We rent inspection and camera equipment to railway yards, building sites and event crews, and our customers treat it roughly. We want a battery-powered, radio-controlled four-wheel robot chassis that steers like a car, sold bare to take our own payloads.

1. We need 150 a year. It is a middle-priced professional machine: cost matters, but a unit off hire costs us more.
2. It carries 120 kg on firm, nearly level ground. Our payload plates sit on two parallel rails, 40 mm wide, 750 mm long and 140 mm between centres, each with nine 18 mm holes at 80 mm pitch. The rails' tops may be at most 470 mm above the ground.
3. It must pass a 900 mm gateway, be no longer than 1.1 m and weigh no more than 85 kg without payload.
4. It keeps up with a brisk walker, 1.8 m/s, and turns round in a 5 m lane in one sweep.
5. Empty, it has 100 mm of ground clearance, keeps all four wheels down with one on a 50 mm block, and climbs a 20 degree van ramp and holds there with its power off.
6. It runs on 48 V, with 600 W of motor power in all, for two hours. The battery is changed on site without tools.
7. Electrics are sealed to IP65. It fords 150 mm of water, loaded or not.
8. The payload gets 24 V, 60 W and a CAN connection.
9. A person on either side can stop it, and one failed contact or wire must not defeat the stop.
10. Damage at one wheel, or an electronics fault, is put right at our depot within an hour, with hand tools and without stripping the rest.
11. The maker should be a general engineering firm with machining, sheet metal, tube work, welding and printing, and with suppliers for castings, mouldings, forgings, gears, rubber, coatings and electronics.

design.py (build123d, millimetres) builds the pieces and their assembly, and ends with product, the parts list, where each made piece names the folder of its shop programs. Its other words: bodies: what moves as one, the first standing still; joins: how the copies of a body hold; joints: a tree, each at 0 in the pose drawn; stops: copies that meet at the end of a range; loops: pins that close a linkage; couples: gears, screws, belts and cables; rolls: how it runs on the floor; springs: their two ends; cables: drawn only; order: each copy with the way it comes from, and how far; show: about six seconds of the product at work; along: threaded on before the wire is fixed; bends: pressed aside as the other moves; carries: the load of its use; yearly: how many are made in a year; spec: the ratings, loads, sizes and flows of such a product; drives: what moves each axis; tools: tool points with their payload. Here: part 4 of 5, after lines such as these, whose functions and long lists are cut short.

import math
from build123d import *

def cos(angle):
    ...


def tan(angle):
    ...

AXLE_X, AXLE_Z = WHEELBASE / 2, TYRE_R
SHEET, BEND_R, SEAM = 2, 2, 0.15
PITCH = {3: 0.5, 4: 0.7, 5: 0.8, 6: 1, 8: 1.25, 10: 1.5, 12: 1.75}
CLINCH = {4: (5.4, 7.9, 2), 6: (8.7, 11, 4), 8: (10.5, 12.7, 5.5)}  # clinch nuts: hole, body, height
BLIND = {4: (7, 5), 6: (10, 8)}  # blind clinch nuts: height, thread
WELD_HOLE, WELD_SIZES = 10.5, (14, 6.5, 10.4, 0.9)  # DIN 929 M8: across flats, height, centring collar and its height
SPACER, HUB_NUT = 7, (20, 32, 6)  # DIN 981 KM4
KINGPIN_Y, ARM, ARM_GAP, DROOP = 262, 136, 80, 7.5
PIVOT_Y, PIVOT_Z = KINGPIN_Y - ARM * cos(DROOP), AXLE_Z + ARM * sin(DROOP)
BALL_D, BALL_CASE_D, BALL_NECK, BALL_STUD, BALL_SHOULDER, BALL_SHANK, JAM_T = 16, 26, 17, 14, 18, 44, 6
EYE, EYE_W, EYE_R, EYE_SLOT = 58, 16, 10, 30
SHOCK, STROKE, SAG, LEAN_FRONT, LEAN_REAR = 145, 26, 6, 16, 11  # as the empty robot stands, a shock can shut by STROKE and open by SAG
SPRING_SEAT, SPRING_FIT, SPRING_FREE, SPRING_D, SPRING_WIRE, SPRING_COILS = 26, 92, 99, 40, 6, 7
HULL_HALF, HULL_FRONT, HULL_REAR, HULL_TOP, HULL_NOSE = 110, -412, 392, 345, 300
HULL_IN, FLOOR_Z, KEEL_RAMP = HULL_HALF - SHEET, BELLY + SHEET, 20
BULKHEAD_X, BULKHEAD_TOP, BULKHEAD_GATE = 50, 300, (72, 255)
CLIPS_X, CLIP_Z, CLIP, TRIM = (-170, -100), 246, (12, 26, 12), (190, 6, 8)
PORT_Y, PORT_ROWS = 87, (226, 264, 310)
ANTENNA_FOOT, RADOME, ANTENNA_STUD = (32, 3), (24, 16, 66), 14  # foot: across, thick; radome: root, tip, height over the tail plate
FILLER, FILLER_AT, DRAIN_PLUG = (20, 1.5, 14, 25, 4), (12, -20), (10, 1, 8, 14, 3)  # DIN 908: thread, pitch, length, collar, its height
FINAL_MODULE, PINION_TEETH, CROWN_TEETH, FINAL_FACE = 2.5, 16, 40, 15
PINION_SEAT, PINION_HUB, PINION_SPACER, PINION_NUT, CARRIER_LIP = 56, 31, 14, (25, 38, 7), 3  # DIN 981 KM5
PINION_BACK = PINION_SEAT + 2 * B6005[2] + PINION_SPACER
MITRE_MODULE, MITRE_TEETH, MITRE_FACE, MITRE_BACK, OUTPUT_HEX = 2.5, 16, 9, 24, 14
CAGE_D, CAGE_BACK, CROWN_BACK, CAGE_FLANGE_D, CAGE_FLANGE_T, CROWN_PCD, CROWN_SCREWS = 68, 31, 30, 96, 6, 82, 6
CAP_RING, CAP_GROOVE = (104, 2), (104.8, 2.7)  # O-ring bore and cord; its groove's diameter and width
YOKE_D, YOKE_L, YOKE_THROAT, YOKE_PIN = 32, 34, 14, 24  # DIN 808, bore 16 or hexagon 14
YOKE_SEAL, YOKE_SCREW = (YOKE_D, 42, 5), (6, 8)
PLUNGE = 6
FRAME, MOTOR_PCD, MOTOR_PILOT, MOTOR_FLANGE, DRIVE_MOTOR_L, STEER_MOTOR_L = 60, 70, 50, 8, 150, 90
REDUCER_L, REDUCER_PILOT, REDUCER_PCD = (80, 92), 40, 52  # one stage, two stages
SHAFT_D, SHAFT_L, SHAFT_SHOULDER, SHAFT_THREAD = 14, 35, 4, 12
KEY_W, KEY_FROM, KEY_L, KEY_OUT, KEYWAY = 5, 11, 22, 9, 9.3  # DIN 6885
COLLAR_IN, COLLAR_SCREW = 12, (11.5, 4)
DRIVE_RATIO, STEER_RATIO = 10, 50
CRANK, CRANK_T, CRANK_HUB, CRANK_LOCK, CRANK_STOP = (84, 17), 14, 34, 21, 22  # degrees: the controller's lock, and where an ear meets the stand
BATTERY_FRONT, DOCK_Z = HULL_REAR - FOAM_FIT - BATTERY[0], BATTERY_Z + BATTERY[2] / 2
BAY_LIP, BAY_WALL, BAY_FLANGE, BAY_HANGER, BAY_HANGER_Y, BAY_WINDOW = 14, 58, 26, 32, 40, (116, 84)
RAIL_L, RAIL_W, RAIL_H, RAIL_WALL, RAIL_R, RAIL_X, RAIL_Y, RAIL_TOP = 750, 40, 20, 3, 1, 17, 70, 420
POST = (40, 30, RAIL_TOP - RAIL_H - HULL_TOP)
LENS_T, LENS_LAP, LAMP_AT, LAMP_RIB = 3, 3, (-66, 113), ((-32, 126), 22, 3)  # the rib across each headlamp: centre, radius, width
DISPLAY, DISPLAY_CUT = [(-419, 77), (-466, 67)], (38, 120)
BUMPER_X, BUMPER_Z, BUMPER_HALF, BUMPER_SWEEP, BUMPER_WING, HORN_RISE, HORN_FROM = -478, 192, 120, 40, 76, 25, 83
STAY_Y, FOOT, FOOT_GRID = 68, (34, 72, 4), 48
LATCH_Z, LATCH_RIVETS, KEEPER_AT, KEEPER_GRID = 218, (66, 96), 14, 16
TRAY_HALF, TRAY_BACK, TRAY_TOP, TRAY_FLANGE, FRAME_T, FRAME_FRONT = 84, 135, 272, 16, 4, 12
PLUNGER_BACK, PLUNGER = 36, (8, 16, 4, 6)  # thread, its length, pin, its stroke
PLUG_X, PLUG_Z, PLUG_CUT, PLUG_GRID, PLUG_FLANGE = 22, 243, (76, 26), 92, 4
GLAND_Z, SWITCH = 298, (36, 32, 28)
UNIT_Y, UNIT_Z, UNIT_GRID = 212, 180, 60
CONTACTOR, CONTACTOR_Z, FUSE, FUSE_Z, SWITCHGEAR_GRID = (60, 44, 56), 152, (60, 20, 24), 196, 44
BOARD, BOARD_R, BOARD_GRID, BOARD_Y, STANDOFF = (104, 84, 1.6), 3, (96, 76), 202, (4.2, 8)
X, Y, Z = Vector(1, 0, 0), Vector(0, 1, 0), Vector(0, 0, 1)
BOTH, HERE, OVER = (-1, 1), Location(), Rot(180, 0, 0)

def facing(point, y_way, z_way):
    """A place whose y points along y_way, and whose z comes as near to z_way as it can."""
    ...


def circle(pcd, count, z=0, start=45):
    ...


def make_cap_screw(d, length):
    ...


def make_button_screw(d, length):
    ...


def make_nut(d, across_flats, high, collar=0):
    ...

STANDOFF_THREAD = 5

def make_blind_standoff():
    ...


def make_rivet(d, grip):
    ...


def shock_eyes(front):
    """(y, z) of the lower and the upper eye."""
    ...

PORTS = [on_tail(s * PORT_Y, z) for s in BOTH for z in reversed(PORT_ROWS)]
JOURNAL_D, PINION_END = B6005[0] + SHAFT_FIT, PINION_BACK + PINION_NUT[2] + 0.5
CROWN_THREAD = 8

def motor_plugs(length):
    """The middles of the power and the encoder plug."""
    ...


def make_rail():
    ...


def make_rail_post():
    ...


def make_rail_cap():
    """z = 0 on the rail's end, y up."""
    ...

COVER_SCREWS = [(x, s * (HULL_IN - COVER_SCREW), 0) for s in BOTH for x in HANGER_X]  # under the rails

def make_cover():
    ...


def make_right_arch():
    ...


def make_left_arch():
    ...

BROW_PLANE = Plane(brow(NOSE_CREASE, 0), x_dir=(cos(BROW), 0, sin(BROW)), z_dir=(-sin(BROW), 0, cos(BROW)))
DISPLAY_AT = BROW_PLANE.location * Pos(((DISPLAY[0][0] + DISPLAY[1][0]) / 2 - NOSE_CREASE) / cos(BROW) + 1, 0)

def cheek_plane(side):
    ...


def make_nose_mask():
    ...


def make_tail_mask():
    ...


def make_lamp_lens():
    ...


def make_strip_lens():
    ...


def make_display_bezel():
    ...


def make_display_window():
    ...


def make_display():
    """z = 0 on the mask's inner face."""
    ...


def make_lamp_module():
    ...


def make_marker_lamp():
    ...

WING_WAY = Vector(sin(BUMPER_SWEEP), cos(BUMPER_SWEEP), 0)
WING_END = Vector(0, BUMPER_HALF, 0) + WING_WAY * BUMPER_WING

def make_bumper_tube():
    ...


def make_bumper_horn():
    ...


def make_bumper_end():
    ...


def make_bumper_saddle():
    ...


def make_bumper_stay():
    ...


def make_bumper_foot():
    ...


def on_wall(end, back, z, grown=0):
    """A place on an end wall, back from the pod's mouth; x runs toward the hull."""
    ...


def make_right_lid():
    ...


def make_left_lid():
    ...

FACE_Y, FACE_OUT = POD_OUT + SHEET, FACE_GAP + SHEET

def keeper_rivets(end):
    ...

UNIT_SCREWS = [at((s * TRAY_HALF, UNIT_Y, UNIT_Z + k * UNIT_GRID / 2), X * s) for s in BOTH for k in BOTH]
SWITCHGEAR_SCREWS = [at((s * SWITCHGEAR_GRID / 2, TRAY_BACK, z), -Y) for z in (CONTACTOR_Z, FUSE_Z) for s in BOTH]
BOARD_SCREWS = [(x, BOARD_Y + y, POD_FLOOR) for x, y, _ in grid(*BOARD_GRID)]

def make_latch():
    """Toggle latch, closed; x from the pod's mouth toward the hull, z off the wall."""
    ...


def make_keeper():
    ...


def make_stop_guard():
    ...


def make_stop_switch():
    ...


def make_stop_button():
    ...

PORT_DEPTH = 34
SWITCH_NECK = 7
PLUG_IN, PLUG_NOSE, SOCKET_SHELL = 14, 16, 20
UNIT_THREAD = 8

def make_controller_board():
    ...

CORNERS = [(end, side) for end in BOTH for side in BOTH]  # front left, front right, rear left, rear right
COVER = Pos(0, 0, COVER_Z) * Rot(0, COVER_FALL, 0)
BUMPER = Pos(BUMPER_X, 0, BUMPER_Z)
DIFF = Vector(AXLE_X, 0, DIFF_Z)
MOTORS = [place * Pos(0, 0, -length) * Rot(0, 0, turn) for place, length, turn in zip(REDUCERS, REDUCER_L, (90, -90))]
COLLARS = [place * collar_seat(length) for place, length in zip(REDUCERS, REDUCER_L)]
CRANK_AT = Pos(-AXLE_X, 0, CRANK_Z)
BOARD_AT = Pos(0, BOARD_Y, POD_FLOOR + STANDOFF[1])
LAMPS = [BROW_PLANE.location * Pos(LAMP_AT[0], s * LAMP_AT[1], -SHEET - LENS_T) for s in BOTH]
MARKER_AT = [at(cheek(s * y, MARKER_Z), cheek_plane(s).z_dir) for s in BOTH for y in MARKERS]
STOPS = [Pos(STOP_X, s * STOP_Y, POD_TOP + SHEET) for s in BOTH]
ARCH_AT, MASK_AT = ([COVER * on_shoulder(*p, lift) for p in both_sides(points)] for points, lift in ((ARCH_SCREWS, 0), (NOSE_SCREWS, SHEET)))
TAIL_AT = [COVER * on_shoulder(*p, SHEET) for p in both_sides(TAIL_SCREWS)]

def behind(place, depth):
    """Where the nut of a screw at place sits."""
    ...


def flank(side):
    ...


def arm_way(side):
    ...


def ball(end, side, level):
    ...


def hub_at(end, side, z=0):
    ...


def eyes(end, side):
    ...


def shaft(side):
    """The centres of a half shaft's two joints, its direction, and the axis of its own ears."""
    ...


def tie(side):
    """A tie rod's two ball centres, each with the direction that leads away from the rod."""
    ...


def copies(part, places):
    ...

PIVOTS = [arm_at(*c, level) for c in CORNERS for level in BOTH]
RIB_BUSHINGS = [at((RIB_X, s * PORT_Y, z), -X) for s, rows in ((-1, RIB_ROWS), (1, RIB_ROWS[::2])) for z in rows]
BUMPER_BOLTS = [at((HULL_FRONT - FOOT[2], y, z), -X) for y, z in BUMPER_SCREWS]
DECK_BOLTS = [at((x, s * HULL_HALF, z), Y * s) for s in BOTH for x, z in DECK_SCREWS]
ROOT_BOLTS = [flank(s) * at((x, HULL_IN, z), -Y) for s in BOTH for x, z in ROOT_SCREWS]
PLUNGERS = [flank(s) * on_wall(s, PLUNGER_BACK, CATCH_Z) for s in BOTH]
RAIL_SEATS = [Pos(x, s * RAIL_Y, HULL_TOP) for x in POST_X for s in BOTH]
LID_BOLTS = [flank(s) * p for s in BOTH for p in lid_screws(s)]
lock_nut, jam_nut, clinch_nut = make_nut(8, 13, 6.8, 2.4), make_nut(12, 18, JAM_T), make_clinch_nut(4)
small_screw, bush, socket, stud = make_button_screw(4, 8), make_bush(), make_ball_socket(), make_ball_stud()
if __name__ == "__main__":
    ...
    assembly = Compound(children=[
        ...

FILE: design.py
        *copies(small_screw, [flank(s) * p for s in BOTH for p in UNIT_SCREWS] + [flank(-1) * p for p in SWITCHGEAR_SCREWS]),  # Unit screw
        BOARD_AT * make_controller_board(),  # Controller board-1
        *copies(make_blind_standoff(), BOARD_SCREWS),  # Standoff

        *copies(make_button_screw(3, 6), [(x, y, z + STANDOFF[1] + BOARD[2]) for x, y, z in BOARD_SCREWS]),  # Board screw
        *copies(make_latch(), [flank(s) * on_wall(end, 0, LATCH_Z) for s in BOTH for end in BOTH]),  # Latch
        *copies(make_keeper(), [flank(s) * on_wall(end, KEEPER_AT, LATCH_Z, FACE_OUT) for s in BOTH for end in BOTH]),  # Keeper
        *copies(make_rivet(3, 2 * SHEET), [flank(s) * on_wall(end, back, LATCH_Z, SHEET) for s in BOTH for end in BOTH for back in LATCH_RIVETS]),  # Latch rivet
        *copies(make_rivet(3, 2 * SHEET), [flank(s) * p * Pos(0, 0, SHEET) for s in BOTH for end in BOTH for p in keeper_rivets(end)]),  # Keeper rivet
        HERE * make_left_lid(),  # Left pod lid-1
        HERE * make_right_lid(),  # Right pod lid-1
        *copies(small_screw, LID_BOLTS),  # Lid screw
        *copies(clinch_nut, [behind(p, 2 * SHEET) for p in LID_BOLTS]),  # Lid nut
        *copies(make_stop_guard(), STOPS),  # Stop guard
        *copies(make_stop_switch(), STOPS),  # Stop switch
        *copies(make_stop_button(), STOPS),  # Stop button

        BUMPER * make_bumper_tube(),  # Bumper tube-1
        *copies(make_bumper_horn(), [BUMPER * Pos(0, 0, HORN_RISE) * turn for turn in (OVER, HERE)]),  # Bumper horn
        *copies(make_bumper_end(), [BUMPER * facing((WING_END.X, s * WING_END.Y, 0), Z, Vector(WING_WAY.X, s * WING_WAY.Y)) for s in BOTH]),  # Bumper end
        *copies(make_bumper_saddle(), [BUMPER * facing((0, s * HORN_FROM, 0), Z, -Y * s) for s in BOTH]),  # Bumper saddle
        *copies(make_bumper_stay(), [BUMPER * Pos(0, s * STAY_Y) * Rot(90, 0, 0) for s in BOTH]),  # Bumper stay
        *copies(make_bumper_foot(), [facing((HULL_FRONT, s * STAY_Y, BUMPER_Z), Z, -X) for s in BOTH]),  # Bumper foot
        *copies(make_cap_screw(8, 20), BUMPER_BOLTS),  # Bumper screw
        *copies(lock_nut, [behind(p, FOOT[2] + SHEET) for p in BUMPER_BOLTS]),  # Bumper nut

        COVER * make_cover(),  # Cover-1
        *copies(small_screw, [COVER * Pos(p) for p in COVER_SCREWS]),  # Cover screw
        COVER * make_left_arch(),  # Left arch plate-1
        COVER * make_right_arch(),  # Right arch plate-1
        *copies(small_screw, ARCH_AT),  # Arch screw
        *copies(clinch_nut, [behind(p, 2 * SHEET) for p in ARCH_AT]),  # Arch nut
        COVER * make_nose_mask(),  # Nose mask-1
        COVER * make_tail_mask(),  # Tail mask-1
        *copies(small_screw, MASK_AT + TAIL_AT),  # Mask screw
        *copies(clinch_nut, [behind(p, 2 * SHEET) for p in MASK_AT + TAIL_AT]),  # Mask nut
        *copies(make_lamp_lens(), [COVER * behind(BROW_PLANE.location, SHEET), COVER * BROW_PLANE.location * Pos(0, 0, -SHEET - LENS_T)]),  # Lamp lens
        *copies(make_strip_lens(), [COVER * behind(cheek_plane(-1).location, SHEET), COVER * cheek_plane(1).location * Pos(0, 0, -SHEET - LENS_T)]),  # Strip lens
        *copies(make_lamp_module(), [COVER * p for p in LAMPS]),  # Headlamp
        *copies(make_marker_lamp(), [COVER * p for p in MARKER_AT]),  # Marker lamp
        *copies(make_nut(10, 16, 5), [COVER * behind(p, SHEET) for p in MARKER_AT]),  # Marker nut
        COVER * DISPLAY_AT * Pos(0, 0, -SHEET) * make_display(),  # Display-1
        COVER * DISPLAY_AT * make_display_bezel(),  # Display bezel-1
        COVER * DISPLAY_AT * Pos(0, 0, LENS_T) * make_display_window(),  # Display window-1

        *copies(make_rail_post(), RAIL_SEATS),  # Rail post
        *copies(make_rail(), [(RAIL_X, s * RAIL_Y, RAIL_TOP - RAIL_H / 2) for s in BOTH]),  # Rail
        *copies(make_cap_screw(8, 70), [p * Pos(0, 0, POST[2] + RAIL_WALL) for p in RAIL_SEATS]),  # Rail bolt
        *copies(make_rail_cap(), [facing((RAIL_X - RAIL_L / 2, s * RAIL_Y, RAIL_TOP - RAIL_H / 2), Z, -X) for s in BOTH]),  # Front rail cap
        *copies(make_rail_cap(), [facing((RAIL_X + RAIL_L / 2, s * RAIL_Y, RAIL_TOP - RAIL_H / 2), Z, X) for s in BOTH]),  # Rear rail cap
    ])


# ---------------------------------------------------------------- the product
DARK, PALE, BRIGHT = "#2b2c31 paint", "#d3d4e4 paint", "aluminium"
STEEL, ALLOY, SHEET_ALLOY = "mild steel S235", "aluminium 6061-T6", "aluminium 5052-H32"
HULL_STEEL = "structural steel S355"
NAMES = ["front left", "front right", "rear left", "rear right"]
SIDES, ROD_ENDS = ["left", "right"], ["Inner rod end", "Outer rod end"]


def of(name, k=0, each=1):
    """The k-th set of copies of a piece."""
    return [f"{name}-{k * each + n + 1}" for n in range(each)]


def every(name, count):
    return of(name, 0, count)


def one(name, k=0):
    return f"{name}-{k + 1}"


def made(material, finish, *names):
    return {name: {"folder": name.lower().replace(" ", "_"), "material": material, "finish": finish} for name in names}


def standard(size, *names, finish=None):
    return {name: {"bought": size, **({"finish": finish} if finish else {})} for name in names}


def bought(what, material, finish, grams, *threads):
    return {"bought": what, "material": material, "finish": finish, "grams": grams, **({"threads": list(threads)} if threads else {})}


def thread(d, start, end, male=False, pitch=None):
    return {"male": male, "d": d, "pitch": pitch or PITCH[d], "from": list(start), "to": list(end)}


def unit_threads(pitch):
    return [thread(4, (s * pitch[0] / 2, s * pitch[1] / 2, 0), (s * pitch[0] / 2, s * pitch[1] / 2, UNIT_THREAD)) for s in BOTH]


def servo(name, motor, reducer, length, grams):
    taps = [thread(5, p, (*p[:2], -10)) for p in circle(REDUCER_PCD, 4)] + [thread(5, p, (*p[:2], 12 - length)) for p in circle(MOTOR_PCD, 4, -length)]
    return {f"{name} motor": bought(motor, "aluminium", "black paint", grams[0]), f"{name} rotor": bought(motor, "steel", "steel", grams[1]),
            f"{name} reducer": bought(reducer, "steel", BRIGHT, grams[2], *taps),
            f"{name} reducer output": bought(reducer, "steel", "steel", 130, thread(5, (0, 0, SHAFT_L), (0, 0, SHAFT_L - SHAFT_THREAD))),
            f"{name} reducer input": bought(reducer, "steel", "steel", 90, thread(4, *[(COLLAR_SCREW[0], y, COLLAR_IN - length) for y in (-0.75, -11)]))}


def ball_joint(name, what, *shank):
    return {f"{name} socket": bought(what, "steel", "zinc steel", 75 if shank else 50, *shank),
            f"{name} stud": bought(what, "steel", "zinc steel", 32, thread(10, (0, 0, -BALL_NECK), (0, 0, -BALL_NECK - BALL_STUD), True))}


def ball_bearing(name, number, grams):
    return {f"{name} bearing {part}": bought(f"deep groove ball bearing {number} C3", "bearing steel 100Cr6", "steel", weight) for part, weight in zip(("inner", "outer"), grams)}


def screw_plug(what, sizes, grams):
    d, pitch, length = sizes[:3]
    return bought(f"{what} DIN 908 M{d} x {pitch} with its sealing ring", "steel", "zinc steel", grams, thread(d, (0, 0, 0), (0, 0, -length), True, pitch))


def blind_nut(d, grams):
    return bought(f"blind self-clinching nut M{d}", "stainless steel", "stainless steel", grams, thread(d, (0, 0, -0.9), (0, 0, BLIND[d][1])))


SHOCK_UNIT = f"coil-over damper {SHOCK + SAG} x {STROKE + SAG}, 8 mm bushed eyes, rubber bump buffer, rebound buffer inside, spring of 48 N/mm, free length {SPRING_FREE}"
ROD_END, ROD_SHANK = "sealed ball joint, M12 {} shank, M10 stud, 25 degrees", thread(12, (0, -BALL_CASE_D / 2, 0), (0, -BALL_SHANK, 0), True)
CARDAN, WHEEL = f"telescopic cardan shaft DIN 808, 16 x 32, {2 * PLUNGE} of stroke, needle bearings, sealed", "wheel 13 x 5-8, pneumatic chevron tyre on a pressed steel rim"
STOP, LATCH = "emergency stop button 22 mm, 2 NC, 24 V 3 A, with plug, IP67", "adjustable toggle latch with safety catch and keeper, 100 kg, draws 15 mm"
DRAWER_POLES = "5 x 40 A, 8 x 10 A, 32 signal poles, four of which mate last, and one coaxial, keyed, potted, gasketed flange, IP67"
PANEL_THREAD = thread(22, (0, 0, 0), (0, 0, -14), True, 1)
WELD_NUT = bought("weld nut DIN 929 M8", "steel", DARK, 6, thread(8, (0, 0, -WELD_SIZES[3]), (0, 0, WELD_SIZES[1])))
BUSHING = bought("flanged polymer plain bearing 12 x 14 x 15", "acetal (POM)", "dark grey plastic", 1)

pieces = {
    **made(STEEL, DARK, "Skid plate", "Cross beam", "Tower brace", "Gusset", "Cover hanger", "Bulkhead", "Steering stand",
           "Bumper tube", "Bumper horn", "Bumper end", "Bumper saddle", "Bumper stay", "Bumper foot"),
    **made(HULL_STEEL, DARK, "Hull floor", "Hull side", "Hull rib", "Nut pad"),
    **made(HULL_STEEL, "nickel", "Front bracket", "Rear bracket", "Front shock ear", "Rear shock ear"),
    **made(ALLOY, BRIGHT, "Gear case", "Bearing cap", "Pinion carrier", "Reducer adapter", "Front lower wishbone", "Front upper wishbone", "Rear wishbone", "Rail post", "Handle", "Tie rod"),
    **made("aluminium 7075-T6", BRIGHT, "Steering crank"),
    **made("aluminium 7075-T6", "#2b2c31 paint", "Knuckle", "Upright"),
    **made(ALLOY, "#2b2c31 paint", "Hub housing"),
    **made("cast iron", "cast iron", "Differential cage"),
    **made("alloy steel 42CrMo4", "zinc steel", "Output shaft", "Front spindle", "Rear spindle"),
    **made("stainless steel 303", "stainless steel", "Pivot sleeve", "Upright sleeve"),
    **made("stainless steel 304", "stainless steel", "Pinion shim"),
    **made("case-hardening steel 16MnCr5", "steel", "Cross pin"),
    **made("free-cutting steel 11SMnPb30", "blackened steel", "Inner spacer", "Outer spacer", "Pinion inner spacer", "Pinion outer spacer"),
    **made(SHEET_ALLOY, PALE, "Cover"),
    **made(SHEET_ALLOY, DARK, "Nose mask", "Tail mask", "Left arch plate", "Right arch plate", "Left pod lid", "Right pod lid", "Drawer face", "Drive tray", "Control tray",
           "Tray frame", "Runner", "Drawer catch", "Tray lid", "Deck", "Pod", "Pod wall", "Drawer guide", "Battery tray", "Battery hatch"),
    **made(ALLOY, "#e4e5ec paint", "Rail"),
    **made("foam", "black rubber", "Tray gasket"),  # closed-cell EPDM, self-adhesive
    "Rod gaiter": {"folder": "rod_gaiter", "material": "rubber EPDM", "finish": "black rubber", "flexible": True},
    **made("acrylic", "white plastic", "Lamp lens", "Strip lens"),
    **made("acrylic", "black plastic", "Display bezel"),
    **made("acrylic", "#3cf0f0 plastic", "Display window"),
    **made("FR4", "green plastic", "Controller board"),
    "Front rail cap": {"folder": "rail_cap", "material": "PA12", "finish": "#222326 plastic"},
    "Rear rail cap": {"folder": "rail_cap", "material": "PA12", "finish": "#e4e5ec plastic"},

    **servo("Drive", "servo motor 48 V 400 W, 3000 rpm, 1.27 N m, with encoder and 24 V spring brake 3 N m, IP67", "helical planetary reducer 60, 10:1, 35 N m rated, 70 peak, IP67", REDUCER_L[0], (1450, 350, 800)),
    **servo("Steering", "servo motor 48 V 200 W, 3000 rpm, 0.64 N m, with batteryless multi-turn absolute encoder, IP67", "planetary reducer 60, 50:1, 40 N m rated, IP67", REDUCER_L[1], (750, 180, 950)),
    "Pinion": bought("bevel pinion, module 2.5, 16 teeth, hardened, shank 25 with a keyed bore 14", "steel", "blackened steel", 245,
                     thread(PINION_NUT[0], (0, 0, PINION_BACK - 2), (0, 0, PINION_END), True, 1.5)),
    "Crown wheel": bought("bevel ring gear, module 2.5, 40 teeth, hardened", "steel", "blackened steel", 405,
                          *[thread(6, p, (*p[:2], CROWN_BACK - CROWN_THREAD)) for p in circle(CROWN_PCD, CROWN_SCREWS, CROWN_BACK, 0)]),
    "Side gear": bought("mitre gear, module 2.5, 16 teeth, hardened, hexagon bore 14", "steel", "blackened steel", 55),
    "Spider gear": bought("mitre gear, module 2.5, 16 teeth, hardened, bore 10", "steel", "blackened steel", 58),
    "Side washer": bought("hardened thrust washer AS 2035", "spring steel", "steel", 5), "Spider washer": bought("hardened thrust washer AS 1024", "spring steel", "steel", 3),
    **ball_bearing("Hub", "6004-2RS", (22, 47)), **ball_bearing("Cage", "6005", (27, 53)), **ball_bearing("Pinion", "6005-2RS", (27, 53)), **ball_bearing("Output", "6903", (6, 11)),
    "Pinion nut": bought("bearing nut DIN 981 KM5, M25 x 1.5", "steel", "blackened steel", 28, thread(PINION_NUT[0], (0, 0, 0), (0, 0, PINION_NUT[2]), pitch=1.5)),
    "Filler plug": screw_plug("screw plug", FILLER, 42), "Drain plug": screw_plug("magnetic screw plug", DRAIN_PLUG, 7),
    "Key": bought(f"parallel key DIN 6885 A 5 x 5 x {KEY_L}", "steel", "steel", 4),
    "Shaft spacer": bought("spacer sleeve 14 x 20 x 7", "steel", "steel", 9),
    "End washer": bought("shaft end washer 5.3 x 24 x 2", "steel", "zinc steel", 7),
    "Cage shim": bought("shim ring DIN 988 37 x 47 x 0.5", "steel", "steel", 3),
    "Lower joint circlip": {**bought("circlip DIN 471 26 x 1.2", "spring steel", "blackened steel", 2), "flexible": True},
    "Shelf spacer": bought(f"spacer 6.6 x 12 x {BAY_HANGER}", "aluminium", BRIGHT, 7),
    "Lid spacer": bought("spacer 4.3 x 7 x 2", "stainless steel", "stainless steel", 0.4),
    "Yoke pin": bought("slotted spring pin ISO 8752 6 x 32", "spring steel", "blackened steel", 4),
    "Output seal": bought("lip seal DIN 3760 17 x 28 x 7", "rubber NBR", "black rubber", 5),
    "Hub seal": bought("lip seal DIN 3760 25 x 37 x 5", "rubber NBR", "black rubber", 6),
    "Yoke seal": bought("lip seal DIN 3760 32 x 42 x 5", "rubber NBR", "black rubber", 6),
    "Hub nut": bought("bearing nut DIN 981 KM4, M20 x 1", "steel", "blackened steel", 19, thread(20, (0, 0, 0), (0, 0, HUB_NUT[2]), pitch=1)),
    "Weld nut": WELD_NUT, "Bracket nut": WELD_NUT, "Handle nut": blind_nut(6, 6), "Socket nut": blind_nut(4, 2),
    "Standoff": bought("blind self-clinching standoff M3 x 8", "stainless steel", "stainless steel", 0.6, thread(3, (0, 0, STANDOFF[1]), (0, 0, STANDOFF[1] - STANDOFF_THREAD))),
    "Unit screw": bought("sealing screw M4 x 8, button head with an O-ring under it", "stainless steel", "stainless steel", 1.2, thread(4, (0, 0, 0), (0, 0, -8), True)),
    "Panel nut": bought("panel nut M22 x 1", "brass", "nickel", 10, thread(22, (0, 0, 0), (0, 0, 5), pitch=1)),
    "Pivot bush": BUSHING, "Upright bush": BUSHING,
    **ball_joint("Ball joint", ROD_END.format("right-hand"), ROD_SHANK), **ball_joint("Inner rod end", ROD_END.format("right-hand"), ROD_SHANK),
    **ball_joint("Outer rod end", ROD_END.format("left-hand"), {**ROD_SHANK, "left": True}),
    **ball_joint("Lower joint", "sealed load-carrying ball joint for tension, 8 kN, flanged case 26 to press in, M10 stud, 25 degrees"),
    "Outer rod end nut": bought("thin nut ISO 4035 M12, left-hand", "steel", "zinc steel", 9, {**thread(12, (0, 0, 0), (0, 0, JAM_T)), "left": True}),
    "Shock body": bought(SHOCK_UNIT, "aluminium", "#3a3a40 paint", 140), "Shock rod": bought(SHOCK_UNIT, "steel", "chrome", 110),
    "Spring": bought(SHOCK_UNIT, "spring steel", "chrome", 190), "Bump buffer": bought(SHOCK_UNIT, "rubber NR", "black rubber", 2),
    "Breather": bought("gearbox breather plug M10 with membrane", "brass", "brass", 14, thread(10, (0, 0, 0), (0, 0, -8), True)),
    "Edge trim": bought("clip-on edge trim for 2 mm sheet", "PVC", "black plastic", 9),
    "Battery pad": bought("self-adhesive EPDM foam tape 3 mm", "foam", "black rubber", 3),
    "Cable bushing": bought("snap bushing 12.7 x 9", "PA6", "black plastic", 0.5),
    "Hatch screw": bought("captive knurled thumb screw DIN 653 M6 x 10", "stainless steel", "stainless steel", 19, thread(6, (0, 0, 0), (0, 0, -10), True)),
    "Drawer plunger": bought("index plunger M8, pin 4, stroke 6, with knob", "stainless steel", "black plastic", 18, thread(PLUNGER[0], (0, 0, 0), (0, 0, -PLUNGER[1]), True)),
    "Plunger nut": bought("self-clinching nut M8", "stainless steel", "stainless steel", 4, thread(8, (0, 0, -0.9), (0, 0, CLINCH[8][2]))),
    "Cable clip": bought("self-adhesive cable clip", "PA6", "black plastic", 2),
    "Inner yoke": bought(CARDAN, "steel", "zinc steel", 110, thread(YOKE_SCREW[0], (YOKE_D / 2, 0, YOKE_PIN), (OUTPUT_HEX / 2, 0, YOKE_PIN))),
    "End yoke": bought(CARDAN, "steel", "zinc steel", 110), "Joint cross": bought(CARDAN, "steel", "steel", 25),
    "Shaft sleeve": bought(CARDAN, "steel", "zinc steel", 330), "Shaft spline": bought(CARDAN, "steel", "zinc steel", 215),
    "Rim": bought(WHEEL, "steel", "#c9c6c2 paint", 1700), "Tyre": bought(WHEEL, "rubber NR", "#38383c rubber", 1600),
    "Battery": bought("slide-in lithium-ion battery 13S 48 V 20 Ah with protection board (BMS), thermistor and 40 A fuse, IP67", "aluminium", "#27477a paint", 6800),
    "Battery dock": bought("blind-mate battery plug, floating 2 mm, 4 x 40 A and a last-mating pole that wakes the pack, keyed, potted, IP67", "PA6", "grey plastic", 60),
    "Charge fuse": bought("panel fuse holder with fuse 58 V 15 A, IP67", "PA6", "black plastic", 20, PANEL_THREAD),
    "Payload fuse": bought("panel fuse holder with fuse 32 V 3 A, IP67", "PA6", "black plastic", 20, PANEL_THREAD),
    "Main switch": bought("rotary main switch, two poles, 60 V 32 A, potted leads, IP67", "PA6", "red plastic", 90, thread(22, (0, 0, 0), (0, 0, SWITCH_NECK), True, 1)),
    "Charge socket": bought("charging socket 54.6 V 15 A with cap, IP67", "PA6", "black plastic", 35, PANEL_THREAD),
    "Payload socket": bought("payload socket 24 V 3 A, CAN and RS-232, with cap, IP67", "PA6", "black plastic", 35, PANEL_THREAD),
    "Antenna": bought(f"stub antenna 2.4 GHz in a radome {RADOME[2]} high, 22 mm stud with an SMA socket, IP67", "PA6", "black plastic", 45, PANEL_THREAD),
    "Hull plug": bought(f"blind-mate drawer plug, floating 2 mm, {DRAWER_POLES}", "PA6", "grey plastic", 80),
    "Drawer socket": bought(f"blind-mate drawer socket, {DRAWER_POLES}", "PA6", "grey plastic", 70),
    "Servo drive": bought("servo drive 48 V 15 A, 30 A peak, CANopen, with safe torque off and brake output", "aluminium", "black paint", 330, *unit_threads((0, UNIT_GRID))),
    "Converter": bought("DC-DC converter 48 V to 24 V, two outputs of 3 A, each with its own current limit", "aluminium", BRIGHT, 260, *unit_threads((0, UNIT_GRID))),
    "Receiver": bought("radio receiver 2.4 GHz, 5 V 0.2 W, serial output", "ABS", "black plastic", 35, *unit_threads((0, UNIT_GRID))),
    "Contactor": bought("DC contactor 60 V 50 A, coil 24 V 3 W, with mirror contact, precharge relay and resistor", "PA6", "black plastic", 190, *unit_threads((SWITCHGEAR_GRID, 0))),
    "Fuse holder": bought("fuse holder with fuses 58 V 30 A and 5 A", "PA6", "black plastic", 45, *unit_threads((SWITCHGEAR_GRID, 0))),
    "Latch": bought(LATCH, "stainless steel", "stainless steel", 55),
    "Keeper": bought(LATCH, "stainless steel", "stainless steel", 8),
    "Stop guard": bought("guard for a 22 mm stop button", "PA6", "#d6cf1c plastic", 15),
    "Stop switch": bought(STOP, "PA6", "#8c1c1c plastic", 30, PANEL_THREAD), "Stop button": bought(STOP, "PA6", "#e5483f plastic", 12),
    "Headlamp": bought("potted LED module 24 V 1.5 W, white, 200 lm", "aluminium", BRIGHT, 20),
    "Marker lamp": bought("panel LED lamp 24 V 0.3 W, IP67", "PC", "#d8d8de plastic", 6, thread(10, (0, 0, 0), (0, 0, -16), True, 0.75)),
    "Display": bought("bar display 120 x 38, 24 V 2 W, serial, potted", "PC", "black plastic", 70),

    **standard(f"ORING {CAP_RING[0]}x{CAP_RING[1]}", "Cap O-ring"),
    **standard("ISO2338 6x8", "Bracket dowel"), **standard("ISO4762 M4x35", "Pin lock screw"), **standard("ISO4026 M6x8", "Set screw"), **standard("GLAND M12", "Cable gland"),
    **standard("ISO4762 M4x12", "Collar screw"), **standard("ISO4762 M5x12", "Reducer screw", "End screw"), **standard("ISO4762 M5x16", "Cap screw", "Motor screw"), **standard("ISO4762 M6x12", "Crown screw"),
    **standard("ISO4762 M6x16", "Handle screw"), **standard("ISO4762 M6x45", "Adapter screw"), **standard("ISO4762 M6x30", "Hub screw"),
    **standard("ISO4762 M8x20", "Bracket screw"), **standard("ISO4762 M8x20", "Bumper screw", finish=DARK), **standard("ISO4762 M8x35", "Shock top bolt"),
    **standard("ISO4762 M8x55", "Rear shock bolt"), **standard("ISO4762 M8x70", "Rail bolt"), **standard("ISO4762 M8x80", "Front shock bolt"),
    **standard("ISO4762 M8x110", "Upright bolt"), **standard("ISO4762 M8x120", "Pivot bolt"),
    **standard("ISO7380 M3x6", "Board screw"), **standard("ISO7380 M4x8", "Cover screw", "Arch screw", finish="stainless steel"),
    **standard("ISO7380 M4x8", "Lid screw", "Mask screw", finish=DARK), **standard("ISO7380 M4x10", "Tray screw", "Socket screw", "Plug screw"),
    **standard("ISO7380 M6x10", "Tab screw", "Pod screw"), **standard("ISO7380 M6x12", "Stand screw", "Deck screw"), **standard("ISO7380 M6x45", "Shelf screw"),
    **standard("ISO7380 M8x12", "Wheel screw", finish="stainless steel"), **standard("ISO7380 M8x16", "Case screw"),
    **standard("ISO7040 M8", "Pivot nut", "Upright nut", "Shock top nut", "Shock foot nut", "Bumper nut"),
    **standard("ISO4035 M12", "Ball joint nut", "Inner rod end nut"),
    **standard("ISO4035 M12x1.5", "Gland nut"), **standard("ISO4035 M10x0.75", "Marker nut"),
    **standard("CLINCH M4", "Plug nut", "Lid nut", "Arch nut", "Mask nut"), **standard("CLINCH M6", "Hatch nut", "Tab nut", "Shelf nut", "Pod nut", "Stand nut", "Deck nut"),
    **standard("RIVET 3x4", "Latch rivet", "Keeper rivet", finish="stainless steel"),
}

bodies, joints, loops, stops, springs, joins = {"frame": ["Hull floor-1"]}, [], [], [], [], []


def joint(name, kind, on, point, axis, members, **more):
    bodies[name] = members
    joints.append({"name": name, "type": kind, "on": on, "moves": name, "at": list(point), "axis": list(axis), **more})


def join(how, firsts, seconds):
    """Joins each of the first to its share of the second."""
    joins.extend([a, seconds[k * len(seconds) // len(firsts)], how] for k, a in enumerate(firsts))


def swing(front, shut):
    """Degrees that a wishbone rises while its shock shuts by so much."""
    y, z = shock_eyes(front)[1]
    y, z = y - PIVOT_Y, z - PIVOT_Z - (-1 if front else 1) * ARM_GAP / 2
    far = math.hypot(y, z)
    return round(math.degrees(math.atan2(z, y) - math.acos((far ** 2 + EYE ** 2 - (SHOCK - shut) ** 2) / (2 * far * EYE))) + DROOP, 2)


def arm_copy(k, level):
    return one("Front upper wishbone" if level else "Front lower wishbone", k) if k < 2 else one("Rear wishbone", 2 * (k - 2) + level)


def spindle_copy(k):
    return one("Front spindle" if k < 2 else "Rear spindle", k % 2)


def bracket_copy(k):
    return one("Front bracket" if k < 2 else "Rear bracket", k % 2)


def foot_bolt_copy(k):
    return one("Front shock bolt" if k < 2 else "Rear shock bolt", k % 2)


def upright_copy(k):
    return one("Knuckle" if k < 2 else "Upright", k % 2)


joint("drive", "hinge", "frame", DIFF, -Y, ["Differential cage-1", "Crown wheel-1", "Cross pin-1", "Pin lock screw-1", *every("Crown screw", CROWN_SCREWS), *every("Cage bearing inner", 2),
                                           *every("Side washer", 2), *every("Spider washer", 2)])
joint("pinion", "hinge", "frame", DIFF, X, ["Pinion-1", "Drive reducer output-1", "Key-1", "Pinion inner spacer-1", "Pinion nut-1", *every("Pinion bearing inner", 2)])
joint("drive rotor", "hinge", "frame", DIFF, X, ["Drive rotor-1", "Drive reducer input-1", "Collar screw-1"])
joint("steer", "hinge", "frame", CRANK_AT.position, Z, ["Steering crank-1", "Steering reducer output-1", "Key-2", "Shaft spacer-1", "End washer-1", "End screw-1", *every("Inner rod end stud", 2)],
      range=[-CRANK_STOP, CRANK_STOP])
stops += [{"joint": "steer", "at": s * CRANK_STOP, "between": ["Steering crank-1", "Steering stand-1"]} for s in BOTH]
joint("steering rotor", "hinge", "frame", CRANK_AT.position, Z, ["Steering rotor-1", "Steering reducer input-1", "Collar screw-2"])

for k, (name, (end, side)) in enumerate(zip(NAMES, CORNERS)):
    front, n = end < 0, k % 2
    low, high = eyes(end, side)
    way, travel = (high - low).normalized(), [swing(front, -SAG), swing(front, STROKE)]
    sprung = f"{name} suspension"  # the wishbone that carries the shock
    arms = [sprung, f"{name} upper arm"] if front else [f"{name} lower arm", sprung]
    for level in (0, 1):
        i = 2 * n + level
        members = [arm_copy(k, level), *of("Pivot bush", 2 * k + level, 2)]
        if front:
            members += [one("Ball joint socket", n), one("Ball joint nut", n)] if level else [one("Lower joint socket", n), one("Lower joint circlip", n)]
        else:
            members += [*of("Upright sleeve", i, 2), one("Upright bolt", i), one("Upright nut", i)]
        members += [foot_bolt_copy(k), one("Shock foot nut", k)] * (level != front)
        joint(arms[level], "hinge", "frame", PIVOTS[2 * k + level].position, X * side, members, **({"range": travel} if arms[level] == sprung else {}))
        join("press", of("Pivot bush", 2 * k + level, 2), [arm_copy(k, level)])
    carrier = [upright_copy(k), one("Hub housing", k), one("Hub seal", k), one("Outer spacer", k), *of("Hub bearing outer", k, 2), *of("Hub screw", k, 4)]
    if front:
        joint(f"{name} upright", "ball", arms[0], ball(end, side, -1), Z, carrier + [one(f"{part} stud", n) for part in ("Lower joint", "Ball joint", "Outer rod end")])
        loops.append({"between": [f"{name} upright", arms[1]], "type": "ball", "at": list(ball(end, side, 1))})
        joint(f"{SIDES[n]} tie rod", "ball", "steer", tie(side)[0][0], tie(side)[1][1], [one("Tie rod", n), *[one(f"{end} {part}", n) for end in ROD_ENDS for part in ("socket", "nut")]])
        loops.append({"between": [f"{SIDES[n]} tie rod", f"{name} upright"], "type": "ball", "at": list(tie(side)[1][0])})
        join("press", [one("Lower joint socket", n)], [arm_copy(k, 0)])
    else:
        joint(f"{name} upright", "hinge", arms[1], ball(end, side, 1), X, carrier + [*of("Upright bush", n, 4), one("Yoke seal", n)])
        loops.append({"between": [f"{name} upright", arms[0]], "at": list(ball(end, side, -1)), "axis": list(X)})
        join("press", [*of("Upright bush", n, 4), one("Yoke seal", n)], [upright_copy(k)])
    joint(f"{name} wheel", "hinge", f"{name} upright", hub_at(end, side).position, -Y,
          [spindle_copy(k), one("Inner spacer", k), one("Hub nut", k), one("Rim", k), one("Tyre", k), *of("Hub bearing inner", k, 2), *of("Wheel screw", k, 4)]
          + ([] if front else [one("End yoke", n), one("Yoke pin", n)]))
    joint(f"{name} shock", "hinge", "frame", high, X, [one("Shock body", k)])
    joint(f"{name} shock rod", "slide", f"{name} shock", low, way, [one("Shock rod", k), one("Bump buffer", k)], range=[-SAG, STROKE])
    loops.append({"between": [f"{name} shock rod", sprung], "at": list(low), "axis": list(X)})
    springs.append({"copy": one("Spring", k), "from": [f"{name} shock rod", list(low + way * SPRING_SEAT)], "to": [f"{name} shock", list(low + way * (SPRING_SEAT + SPRING_FIT))]})
    stops += [{"joint": sprung, "at": angle, "between": [one(piece, k), one("Shock body", k)]} for angle, piece in zip(travel, ("Shock rod", "Bump buffer"))]
    join("press", of("Hub bearing inner", k, 2), [spindle_copy(k)])
    join("press", [*of("Hub bearing outer", k, 2), one("Hub seal", k)], [one("Hub housing", k)])
    join("weld", of("Front shock ear" if front else "Rear shock ear", n, 2), [bracket_copy(k)])  # MIG fillets, with both ears bolted to a spacer that sets their gap
    join("weld", of("Nut pad", k, 2), [one("Hull side", n)])  # MIG fillets, centred on a stepped pin; an edge that meets a bulkhead, rib or gusset shares that piece's seam
    join("weld", of("Bracket nut", 2 * k, 2), of("Nut pad", k, 2))
    join("weld", of("Bracket nut", 2 * k + 1, 2), [one("Hull side", n)])
    join("press", of("Bracket dowel", k, 2), [bracket_copy(k)])

for n, (name, side) in enumerate(zip(SIDES, BOTH)):
    inner, outer, way, ears = shaft(side)
    joint(f"{name} axle", "hinge", "drive", DIFF, -Y, [one("Side gear", n), one("Output shaft", n), one("Output bearing inner", n), one("Inner yoke", n), one("Set screw", n)])
    joint(f"spider {n + 1}", "hinge", "drive", DIFF, X, [one("Spider gear", n)])
    joint(f"{name} inner cross", "hinge", f"{name} axle", inner, X, [one("Joint cross", 2 * n)])
    joint(f"{name} half shaft", "hinge", f"{name} inner cross", inner, ears, [one("Shaft sleeve", n)])
    joint(f"{name} plunge", "slide", f"{name} half shaft", inner, way, [one("Shaft spline", n)], range=[-PLUNGE, PLUNGE])
    joint(f"{name} outer cross", "hinge", f"{name} plunge", outer, ears, [one("Joint cross", 2 * n + 1)])
    loops += [{"between": [f"{name} outer cross", f"rear {name} wheel"], "at": list(outer + X * s * (YOKE_D / 2 - 3)), "axis": list(X)} for s in BOTH]  # one in each ear
    join("press", [one("Yoke pin", n)], [one("Rear spindle", n)])

couples = [
    {"follows": "pinion", "drive": "drive", "ratio": -CROWN_TEETH / PINION_TEETH, "between": ["Pinion-1", "Crown wheel-1"]},
    {"follows": "drive rotor", "drive": "pinion", "ratio": DRIVE_RATIO, "between": ["Drive reducer input-1", "Drive reducer output-1"], "unit": True},
    {"follows": "steering rotor", "drive": "steer", "ratio": STEER_RATIO, "between": ["Steering reducer input-1", "Steering reducer output-1"], "unit": True},
    {"follows": "spider 1", "drive": "left axle", "ratio": 1, "between": ["Spider gear-1", "Side gear-1"]},
    {"follows": "spider 2", "drive": "left axle", "ratio": -1, "between": ["Spider gear-2", "Side gear-1"]},
    {"follows": "right axle", "drive": "spider 1", "ratio": -1, "between": ["Side gear-2", "Spider gear-1"]},
]

TRAYS, LIDS, ARCHES = ["Drive tray-1", "Control tray-1"], ["Left pod lid-1", "Right pod lid-1"], ["Left arch plate-1", "Right arch plate-1"]
join("weld", every("Hull side", 2), ["Hull floor-1"])  # stitched MIG seams
join("weld", every("Cross beam", 2), ["Hull side-1"])
join("weld", every("Cross beam", 2), ["Hull side-2"])
join("weld", every("Weld nut", 4), every("Cross beam", 2))
join("weld", ["Skid plate-1"], ["Hull floor-1"])
join("weld", every("Hull side", 2), ["Tower brace-1"])
join("weld", every("Gusset", 4), every("Hull side", 2))
join("weld", every("Hull rib", 2), every("Hull side", 2))
join("weld", every("Hull rib", 2), ["Cross beam-2"])
join("weld", every("Gusset", 4) + every("Hull rib", 2) + every("Bulkhead", 2), ["Hull floor-1"])
for side_name in every("Hull side", 2):
    join("weld", every("Bulkhead", 2), [side_name])
join("weld", every("Cover hanger", 4), every("Hull side", 2))
join("weld", every("Drawer guide", 4), every("Pod", 2))
join("weld", every("Pod wall", 2), every("Pod", 2))
for part_name in ("Drawer face", "Tray frame"):
    join("weld", every(part_name, 2), TRAYS)  # TIG, tight all round; so are each tray's own two corner seams
join("weld", every("Tray frame", 2), every("Drawer face", 2))
join("weld", every("Runner", 4), TRAYS)
join("weld", every("Drawer catch", 2), TRAYS)
join("weld", every("Bumper stay", 2) + every("Bumper saddle", 2) + every("Bumper end", 2), ["Bumper tube-1"])
join("weld", every("Bumper foot", 2), every("Bumper stay", 2))
join("weld", every("Bumper saddle", 2), every("Bumper horn", 2))
join("weld", every("Bumper end", 2), every("Bumper horn", 2))
join("press", every("Cage bearing inner", 2), ["Differential cage-1"])
join("press", every("Output bearing inner", 2), every("Output shaft", 2))
for ring_name in ("Output bearing outer", "Output seal"):
    join("press", every(ring_name, 2), every("Bearing cap", 2))
join("press", every("Pinion bearing inner", 2), ["Pinion-1"])
join("press", every("Pinion bearing outer", 2), ["Pinion carrier-1"])
join("clamp", ["Drive reducer input-1", "Steering reducer input-1"], ["Drive rotor-1", "Steering rotor-1"])
join("press", every("Shelf nut", 2) + of("Plug nut", 2, 2), ["Battery tray-1"])
join("press", every("Hatch nut", 2) + every("Tab nut", 2), ["Hull floor-1"])
join("press", every("Pod nut", 12), ["Pod-1", "Pod wall-1", "Pod-2", "Pod wall-2"])
join("press", every("Plunger nut", 2), ["Pod-1", "Pod wall-2"])
join("press", every("Deck nut", 8), ["Deck-1"])
join("press", every("Stand nut", 4), ["Steering stand-1"])
join("press", every("Plug nut", 4), every("Hull side", 2))
join("press", every("Socket nut", 4), TRAYS)
join("press", every("Handle nut", 4), every("Drawer face", 2))
join("press", every("Standoff", 4), TRAYS[1:])
join("press", every("Lid nut", 8), ["Pod wall-1", "Pod-1", "Pod-2", "Pod wall-2"])
join("press", every("Arch nut", 10), ARCHES)
join("press", every("Mask nut", 6), ["Cover-1"])
join("clamp", every("Edge trim", 2), every("Bulkhead", 2))
join("snap", every("Cable bushing", len(RIB_BUSHINGS)), every("Hull rib", 2))
join("glue", every("Front rail cap", 2), every("Rail", 2))
join("glue", every("Rear rail cap", 2), every("Rail", 2))
join("glue", every("Lamp lens", 2) + every("Strip lens", 2) + ["Display-1", "Display bezel-1"], ["Nose mask-1"])  # polyurethane sealant
join("glue", every("Cable clip", 4), every("Hull side", 2))
join("glue", every("Rod gaiter", 2), every("Hull side", 2))
join("glue", every("Tray gasket", 2), every("Tray frame", 2))
join("glue", ["Battery pad-1"], ["Battery hatch-1"])
join("glue", every("Headlamp", 2), every("Lamp lens", 2))
join("glue", ["Display window-1"], ["Display bezel-1"])


# Order of assembly. Every thread without a lock nut gets medium thread locker, and the pinion's shim and both faces of the reducer adapter get flange sealant;
# so do the hub housings' faces, and the rear spindles' tails in their yokes; the gear case holds 150 ml of gear oil. None of these is drawn
def put(names, way=None, travel=60):
    names = [names] if isinstance(names, str) else names
    return {"put": names, **({"from": list(way), "travel": travel} if way is not None else {})}


def led(names, *moves):
    return {"put": [names] if isinstance(names, str) else names, "path": [list(m) for m in moves]}


def each(name, places, travel=30, first=0):
    """Screws or nuts, each along its own axis; those that come the same way share a step."""
    ways = {}
    for k, place in enumerate(places):
        ways.setdefault(tuple(round(v, 5) for v in Plane(place).z_dir), []).append(one(name, first + k))
    return [put(names, way, travel) for way, names in ways.items()]


def group(name, *steps):
    return {"group": name, "steps": list(steps)}


def servo_steps(name, k, way):
    return [put([f"{name} motor-1", f"{name} rotor-1"], way, 50), put(of("Motor screw", k, 4), way, 170), put(one("Collar screw", k), Plane(COLLARS[k]).z_dir, 45)]


def reducer(name):
    return [f"{name} reducer-1", f"{name} reducer output-1", f"{name} reducer input-1"]


def pad_steps(k):
    """A corner's lower nuts are projection-welded to their pads first, its upper ones straight to the hull's side."""
    inward, nuts = -Y * CORNERS[k][1], of("Bracket nut", k, 4)
    pads = [s for n, nut in enumerate(nuts[:2], 2 * k) for s in (group(f"pad {n + 1}", put(one("Nut pad", n)), put(nut, inward)), put(f"@pad {n + 1}", inward))]
    return [*pads, put(nuts[2:], inward)]


def hub_steps(k):
    out = Y * CORNERS[k][1]
    bearing = [[one("Hub bearing inner", i), one("Hub bearing outer", i)] for i in (2 * k, 2 * k + 1)]
    return [group(f"hub {k + 1}", put(one("Hub housing", k)), put(one("Hub seal", k), out), put(spindle_copy(k), out, 90), put(bearing[0], -out, 80), put(one("Inner spacer", k), -out),
                  put(one("Outer spacer", k), -out), put(bearing[1], -out), put(one("Hub nut", k), -out)),
            put(f"@hub {k + 1}", out), put(of("Hub screw", k, 4), -out)]


def both_ends(name, k, travel):
    """The k-th pair of bushes or sleeves, one from each end of a pivot."""
    return [put(copy, X * s, travel) for copy, s in zip(of(name, k, 2), BOTH)]


def corner_steps(k):
    (end, side), n, name = CORNERS[k], k % 2, NAMES[k]
    out, steps = Y * side, [put(upright_copy(k)), *hub_steps(k)]
    for level, up in enumerate(BOTH):
        i, p = 2 * n + level, 2 * k + level
        arm = [put(arm_copy(k, level)), *both_ends("Pivot bush", p, 30), *both_ends("Pivot sleeve", p, 60)]
        if end > 0:
            steps += [*both_ends("Upright bush", i, 30), *both_ends("Upright sleeve", i, 40), group(f"arm {p + 1}", *arm), put(f"@arm {p + 1}", Z * up, 40),
                      put(one("Upright bolt", i), X, 120), put(one("Upright nut", i), -X, 30)]
        elif level:
            end_joint = group(f"ball joint {n + 1}", put([one("Ball joint socket", n), one("Ball joint stud", n)]), put(one("Ball joint nut", n), -arm_way(side), 40))
            steps += [group(f"arm {p + 1}", *arm, end_joint, put(f"@ball joint {n + 1}", arm_way(side), 40)), put(f"@arm {p + 1}", Z, 40)]
        else:
            below = arm_way(side).cross(X * side)
            steps += [group(f"arm {p + 1}", *arm, put([one("Lower joint socket", n), one("Lower joint stud", n)], below, 50), {"put": [one("Lower joint circlip", n)], "in_place": "opened"}),
                      put(f"@arm {p + 1}", -Z, 40)]
    if end > 0:
        steps += [put(one("Yoke seal", n), -out, 30),
                  led([one("Inner yoke", n), one("End yoke", n), *of("Joint cross", n, 2), one("Shaft sleeve", n), one("Shaft spline", n)], -out * 25, shaft(side)[2] * -220), put(one("Yoke pin", n), X, 60)]
    low, high = eyes(end, side)
    way = (high - low).normalized()
    return [group(name, *steps,
                  led([one(part, k) for part in ("Shock body", "Shock rod", "Spring", "Bump buffer")], Z * 22, way * 140), put(foot_bolt_copy(k), X, 90), put(one("Shock foot nut", k), -X, 40),
                  group(f"bracket {k + 1}", put(bracket_copy(k)), put(of("Front shock ear" if end < 0 else "Rear shock ear", n, 2), out, 30), put(of("Bracket dowel", k, 2), -out, 20)),
                  put(f"@bracket {k + 1}", -out, 90), put(of("Pivot bolt", k, 2), X, 130), put(of("Pivot nut", k, 2), -X, 30),
                  put(one("Shock top bolt", k), X, 70), put(one("Shock top nut", k), -X, 50)),
            put(f"@{name}", out, 120), put(of("Bracket screw", k, 4), out, 240)]


def tie_steps(n):
    side = BOTH[n]
    ends = [s for end, (_, way) in zip(ROD_ENDS, tie(side)) for s in (
        group(f"{end} {n + 1}", put([one(f"{end} socket", n), one(f"{end} stud", n)]), put(one(f"{end} nut", n), -way, 40)), put(f"@{end} {n + 1}", way, 40))]
    return [group(f"tie rod {n + 1}", put(one("Tie rod", n)), *ends), led(f"@tie rod {n + 1}", -Z * 15, Y * side * 30, X * 4, Y * side * 150, -Z * 80),
            {"put": [one("Rod gaiter", n)], "in_place": "opened"}]  # opened at its slit and laid round the rod

def drawer_steps(n):
    side = BOTH[n]
    out = Y * side
    inside = ([led("Contactor-1", out * 12, Z * 160), led("Fuse holder-1", out * 12, Z * 100), put([one("Unit screw", i) for i in range(8, 12)], -out, 20), put(every("Servo drive", 2), Z, 160)] if side < 0 else
              [put(every("Standoff", 4), -Z, 20), put("Controller board-1", Z, 160), put(every("Board screw", 4), Z, 160), put(["Converter-1", "Receiver-1"], Z, 160)])
    return [put(one("Hull plug", n), out, 180), put(of("Plug screw", n, 2), out, 180), put(one("Cable gland", n), out, 180), led(one("Gland nut", n), -out * 12, Z * 80),
            group(f"drawer {n + 1}", put(TRAYS[n]), put(one("Drawer face", n), out, 40), put(one("Tray frame", n), Z), put(of("Runner", n, 2), -Z, 30), put(one("Drawer catch", n), X, 30),
                  led(of("Handle nut", n, 2), -out * 15, Z * 160), led(of("Socket nut", n, 2), out * 5, Z * 50), *inside, *each("Unit screw", [flank(side) * p for p in UNIT_SCREWS], 40, 4 * n),
                  put(one("Drawer socket", n), -out, 30), put(of("Socket screw", n, 2), -out, 40), put(one("Tray gasket", n), Z), put(of("Lid spacer", n, 6), Z), put(one("Tray lid", n), Z),
                  put(of("Tray screw", n, 6), Z),
                  put(one("Handle", n), out), put(of("Handle screw", n, 2), out)),
            put(f"@drawer {n + 1}", out, 180), *each("Drawer plunger", PLUNGERS[n:n + 1], 30, n),
            *[s for k, wall in enumerate((Plane(flank(side) * on_wall(end, 0, 0)).z_dir for end in BOTH), 2 * n) for s in (
                put([one("Latch", k), one("Keeper", k)], wall, 30), put(of("Latch rivet", k, 2) + of("Keeper rivet", k, 2), wall, 30))],
            group(f"pod lid {n + 1}", put(LIDS[n]), put(one("Stop guard", n), Z), put([one("Stop switch", n), one("Stop button", n)], Z, 90), put(one("Panel nut", len(PORTS) + n), -Z)),
            put(f"@pod lid {n + 1}", Z), *each("Lid screw", LID_BOLTS[4 * n:4 * n + 4], 20, 4 * n)]


def pod_steps(n):
    out, bolts = Y * BOTH[n], ROOT_BOLTS[6 * n:6 * n + 6]
    nuts = [step for name, places in (("Lid nut", LID_BOLTS[4 * n:4 * n + 4]), ("Plunger nut", PLUNGERS[n:n + 1])) for step in each(name, [p * OVER for p in places], 15, len(places) * n)]
    return [group(f"pod {n + 1}", put(one("Pod", n)), put(one("Pod wall", n), Z), put(of("Drawer guide", n, 2), out, 170), *nuts,
                  *[led(of("Pod nut", 2 * n + k, 3), out * 10, X * (-60 * end * BOTH[n]), out * 160) for k, end in enumerate(BOTH)]),
            put(f"@pod {n + 1}", out), *each("Pod screw", bolts, 30, 6 * n)]


def cap_steps(n):
    """The output bearing is pressed on its shaft and then, by its outer ring, into the cap; the cap slides onto the cage's bearing, so it comes off again for a change of shim."""
    out, bearing = Y * BOTH[n], [one("Output bearing inner", n), one("Output bearing outer", n)]
    return [group(f"cap {n + 1}", put(one("Bearing cap", n)), group(f"output {n + 1}", put(one("Output shaft", n)), put(bearing, out)), put(f"@output {n + 1}", -out, 70),
                  put(one("Output seal", n), out, 40), put(one("Cage shim", n), -out, 50), put(one("Cap O-ring", n), -out, 50)),
            put(f"@cap {n + 1}", out, 70), put(of("Cap screw", n, 4), out)]


BROW_UP, COVER_UP = Plane(COVER * BROW_PLANE.location).z_dir, Plane(COVER).z_dir
order = [
    put("Hull floor-1"), put(every("Hatch nut", 2) + every("Tab nut", 2), -X), put("Skid plate-1", -Z), put(every("Bulkhead", 2), Z),
    *[s for n, side in enumerate(BOTH) for s in (
        group(f"side {n + 1}", put(one("Hull side", n)), *pad_steps(n), *pad_steps(n + 2),
              put([*of("Plug nut", n, 2), *of("Cover hanger", n, 2), *of("Gusset", n, 2), one("Hull rib", n)], -Y * side)),
        put(f"@side {n + 1}", Y * side))],
    put("Tower brace-1", Z),
    *[s for k in (0, 1) for s in (group(f"beam {k + 1}", put(one("Cross beam", k)), put(of("Weld nut", k, 2), -Z, 40)), put(f"@beam {k + 1}", Z))],
    *pod_steps(0), *pod_steps(1), led(every("Cable bushing", len(RIB_BUSHINGS)), -X * 12, -Z * 6, -X * 40, Z * 140),
    group("drive unit", put("Gear case-1"),
          group("differential", put("Differential cage-1"),
                group("mitre gears", put("Side gear-1"), put("Spider gear-1", -X, 30), put("Spider gear-2", X, 30), put("Side gear-2", Y, 30),
                      *[put(one(name, n), way * s, 10) for name, way in (("Side washer", Y), ("Spider washer", X)) for n, s in enumerate(BOTH)]),  # the washers stick on with grease
                put("@mitre gears", Z, 80), put("Cross pin-1", X, 90), put("Pin lock screw-1", -Y), put("Crown wheel-1", -Y, 100), put(every("Crown screw", CROWN_SCREWS), Y, 30),
                *[put([one("Cage bearing inner", n), one("Cage bearing outer", n)], Y * side, 30) for n, side in enumerate(BOTH)]),
          put("@differential", Y, 150), *cap_steps(0), *cap_steps(1),
          group("pinion", put("Pinion carrier-1"), put(["Pinion bearing inner-1", "Pinion bearing outer-1"], -X), put(["Pinion inner spacer-1", "Pinion outer spacer-1"], -X),
                put(["Pinion bearing inner-2", "Pinion bearing outer-2"], -X), put("Pinion-1", X), put("Pinion nut-1", -X), put("Pinion shim-1", X)),
          put("@pinion", -X),
          group("drive gearhead", put(reducer("Drive")), put("Key-1", Y), put("Reducer adapter-1", X), put(of("Reducer screw", 0, 4), X)),
          put("@drive gearhead", -X), put(every("Adapter screw", 4), -X, 130), *servo_steps("Drive", 0, -X), put("Breather-1", X + Z), put("Filler plug-1", X)),
    led("@drive unit", -X * 165, Z * 260), put(every("Case screw", 4), -Z), put("Drain plug-1", -Z),
    group("steering unit", put("Steering stand-1"), put(every("Stand nut", 4), Z, 100), put(reducer("Steering"), Z), put(of("Reducer screw", 1, 4), -Z, 100), put("Shaft spacer-1", -Z, 100),
          put("Key-2", -X), *servo_steps("Steering", 1, Z)),
    led("@steering unit", Z * 180, -X * 36, Z * 100), put(every("Stand screw", 4), -Z),
    led("Steering crank-1", -Z * 26, X * 140, Z * 220), put("End washer-1", -Z), put("End screw-1", -Z),
    group("bumper", put("Bumper tube-1"), put(every("Bumper stay", 2), X), put(every("Bumper foot", 2), X), put(every("Bumper saddle", 2), Z), put(every("Bumper horn", 2), Z), put(every("Bumper end", 2), Z)),
    put("@bumper", -X), put(every("Bumper screw", 4), -X, 90), led(every("Bumper nut", 4), X * 14, Z * 200),
    put(every("Edge trim", 2), Z), put(of("Cable clip", 0, 2), Y, 20), put(of("Cable clip", 1, 2), -Y, 20),
    *[s for k in range(4) for s in corner_steps(k)], put(every("Set screw", 2), X, 90),
    *tie_steps(0), *tie_steps(1),
    led("Main switch-1", -X * 19, Y * 50, Z * 120), put("Panel nut-1", X), put(["Charge fuse-1", "Charge socket-1", "Antenna-1", "Payload fuse-1", "Payload socket-1"], X),
    *[led(one("Panel nut", k), -X * 40, Y * math.copysign(12, -p.position.Y), Z * 170) for k, p in enumerate(PORTS) if k],
    *drawer_steps(0), *drawer_steps(1),
    group("battery tray", put("Battery tray-1"), put(every("Shelf nut", 2), -Z, 20), put(of("Plug nut", 2, 2), -X, 20), put("Battery dock-1", X, 30), put(of("Plug screw", 2, 2), X, 30)),
    put("@battery tray", X, 500), put(every("Tab screw", 2), X), put(every("Shelf spacer", 2), Z),
    group("deck", put("Deck-1"), *each("Deck nut", [behind(p, 0) for p in DECK_BOLTS])), put("@deck", Z, 80), *each("Deck screw", DECK_BOLTS), put(every("Shelf screw", 2), Z),
    group("cover", put("Cover-1"), *each("Mask nut", [behind(p, 0) for p in MASK_AT + TAIL_AT]),
          *[s for n in (0, 1) for s in (group(f"arch {n + 1}", put(ARCHES[n]), *each("Arch nut", [behind(p, 0) for p in ARCH_AT[5 * n:5 * n + 5]], 30, 5 * n)), put(f"@arch {n + 1}", -COVER_UP, 140))],
          *each("Arch screw", ARCH_AT),
          group("nose", put("Nose mask-1"), put("Display bezel-1", BROW_UP), put("Display window-1", BROW_UP), put(["Display-1", *every("Lamp lens", 2)], -BROW_UP, 100),
                put(every("Headlamp", 2), -BROW_UP, 100), put(every("Strip lens", 2), X - Z * 0.5, 120), *each("Marker lamp", [COVER * p for p in MARKER_AT]),
                *each("Marker nut", [COVER * behind(p, 0) for p in MARKER_AT], 120)),
          put("@nose", COVER_UP - X, 140), put("Tail mask-1", COVER_UP + X, 100), *each("Mask screw", MASK_AT + TAIL_AT)),
    put("@cover", Z, 200), put(every("Cover screw", 4), COVER_UP), put(every("Rail post", 4), Z),
    *[s for n in (0, 1) for s in (group(f"rail {n + 1}", put(one("Rail", n)), put(one("Front rail cap", n), -X, 30), put(one("Rear rail cap", n), X, 30)), put(f"@rail {n + 1}", Z))],
    put(every("Rail bolt", 4), Z, 100),
    *[s for k, (_, side) in enumerate(CORNERS) for s in (put([one("Rim", k), one("Tyre", k)], Y * side, 120), put(of("Wheel screw", k, 4), Y * side))],
    put("Battery-1", X, 500), group("hatch", put("Battery hatch-1"), put("Battery pad-1", -X)), put("@hatch", X), put(every("Hatch screw", 2), X),
]


def cable(d, *corners):
    """A cable that runs straight between its corners and bends there with a radius of 3.5 diameters."""
    corners = [Vector(c) for c in corners]
    ways = [(b - a).normalized() for a, b in zip(corners, corners[1:])]
    stations = [(corners[0], ways[0])]
    for point, before, after in zip(corners[1:], ways, ways[1:]):
        angle = before.get_angle(after)
        lead, sag = 3.5 * d * tan(angle / 2), 3.5 * d * (1 / cos(angle / 2) - 1)
        stations += [(point - before * lead, before), (point + (after - before).normalized() * sag, (before + after).normalized()), (point + after * lead, after)]
    return {"d": d, "finish": "black rubber", "through": [["frame", list(p), list(way)] for p, way in stations + [(corners[-1], ways[-1])]]}


def point(place, *xyz):
    return (place * Pos(*xyz)).position


def in_drawer(side, d, *corners):
    return cable(d, *[point(flank(side), *c) for c in corners])


def along_side(side, y, z, x):
    """From the bulkhead down through the clips, and under the battery into a drawer's plug at x."""
    return [(u, side * v, w) for u, v, w in ((-AXLE_X + 75, y, LANE_Z), (CLIPPED[0], LANE_Y, z), (CLIPPED[1], LANE_Y, z), (x - 32, PLUG_Y - 26, z), (x, PLUG_Y - 26, z), (x, PLUG_Y, z))]


def fuse_link(side):
    """From a fuse holder round to the socket under it."""
    return cable(5, *[(x, side * (PORT_Y - 6.5), z) for x, z in ((PORT_X, PORT_ROWS[1]), (PORT_X - 19, PORT_ROWS[1]), (PORT_X - 19, PORT_ROWS[0]), (PORT_X, PORT_ROWS[0]))])


def nose_cables(side):
    lamp = COVER * LAMPS[side > 0]
    leads = [cable(3, point(lamp, 0, side * (DISPLAY_CUT[1] / 2 + 6 - LAMP_AT[1]), -3), point(lamp, 0, side * -22, -3))]
    for marker, y in zip(MARKER_AT[2 * (side > 0):], (4, 16)):
        leads.append(cable(2, point(lamp, 0, side * y, -9), point(lamp, 0, side * y, -22), point(COVER * marker, 0, 0, -28), point(COVER * marker, 0, 0, -16)))
    return leads


# Rails:   48 V  battery (54.6 V full, 20 Ah, BMS and 40 A fuse) > dock > main switch > 30 A fuse > contactor > both servo drives; 12.5 A rated, 38 A for seconds
#          48 V  charge socket > 15 A fuse > dock;   48 V  5 A fuse > link cable > converter
#          24 V 3 A  converter, first output > controller board (2 A fuse) > lamps, display, coil, brake;   24 V 3 A  its second output > 3 A fuse > payload socket
#          5 V 0.5 A and 3.3 V 0.2 A, made on the controller board, for the receiver, the gate driver and its own logic
# Drive motor: servo drive 1, cable 4 x 1.5 + 2 x 0.5 mm2; its brake (7 W): that drive's brake output, which opens only once the motor holds; encoder: servo drive 1, shielded cable
# Steering motor: servo drive 2, cable 4 x 1 mm2; multi-turn absolute encoder: servo drive 2, shielded cable; both drives take their set points by CAN over the link cable
# Stop buttons: two channels, each through one contact of both buttons and a last-mating pole of both drawers; the controller reads both back and compares them
#          channel A, J3: the contactor's coil and the precharge relay, each switched by the board; the contactor's mirror contact is read before every start
#          channel B, J5: safe torque off of both servo drives, and the supply of the brake output
# Display: J2 and J6 of the controller board; headlamps and marker lamps: J6; all by the nose cable; receiver: J4; there is no fan
PLUG_Y, PLUG_BACK, PORT_X, SWITCH_X, DOCK_X = HULL_HALF - PLUG_IN, TRAY_BACK + PLUG_IN, HULL_REAR - PORT_DEPTH, HULL_REAR - SHEET - SWITCH[2], BATTERY_FRONT - PLUG_IN
ROW_HIGH, ROW_LOW, LANE_Y, LANE_Z = PLUG_Z + 9, PLUG_Z - 7, HULL_IN - 6, BULKHEAD_TOP + 9
RISE, CLIPPED = (110, 190, 240), (CLIPS_X[0] - 22, CLIPS_X[1] + 20)
DRIVE_POWER, DRIVE_SIGNAL = (point(MOTORS[0], p) - Y * 11 for p in motor_plugs(DRIVE_MOTOR_L))
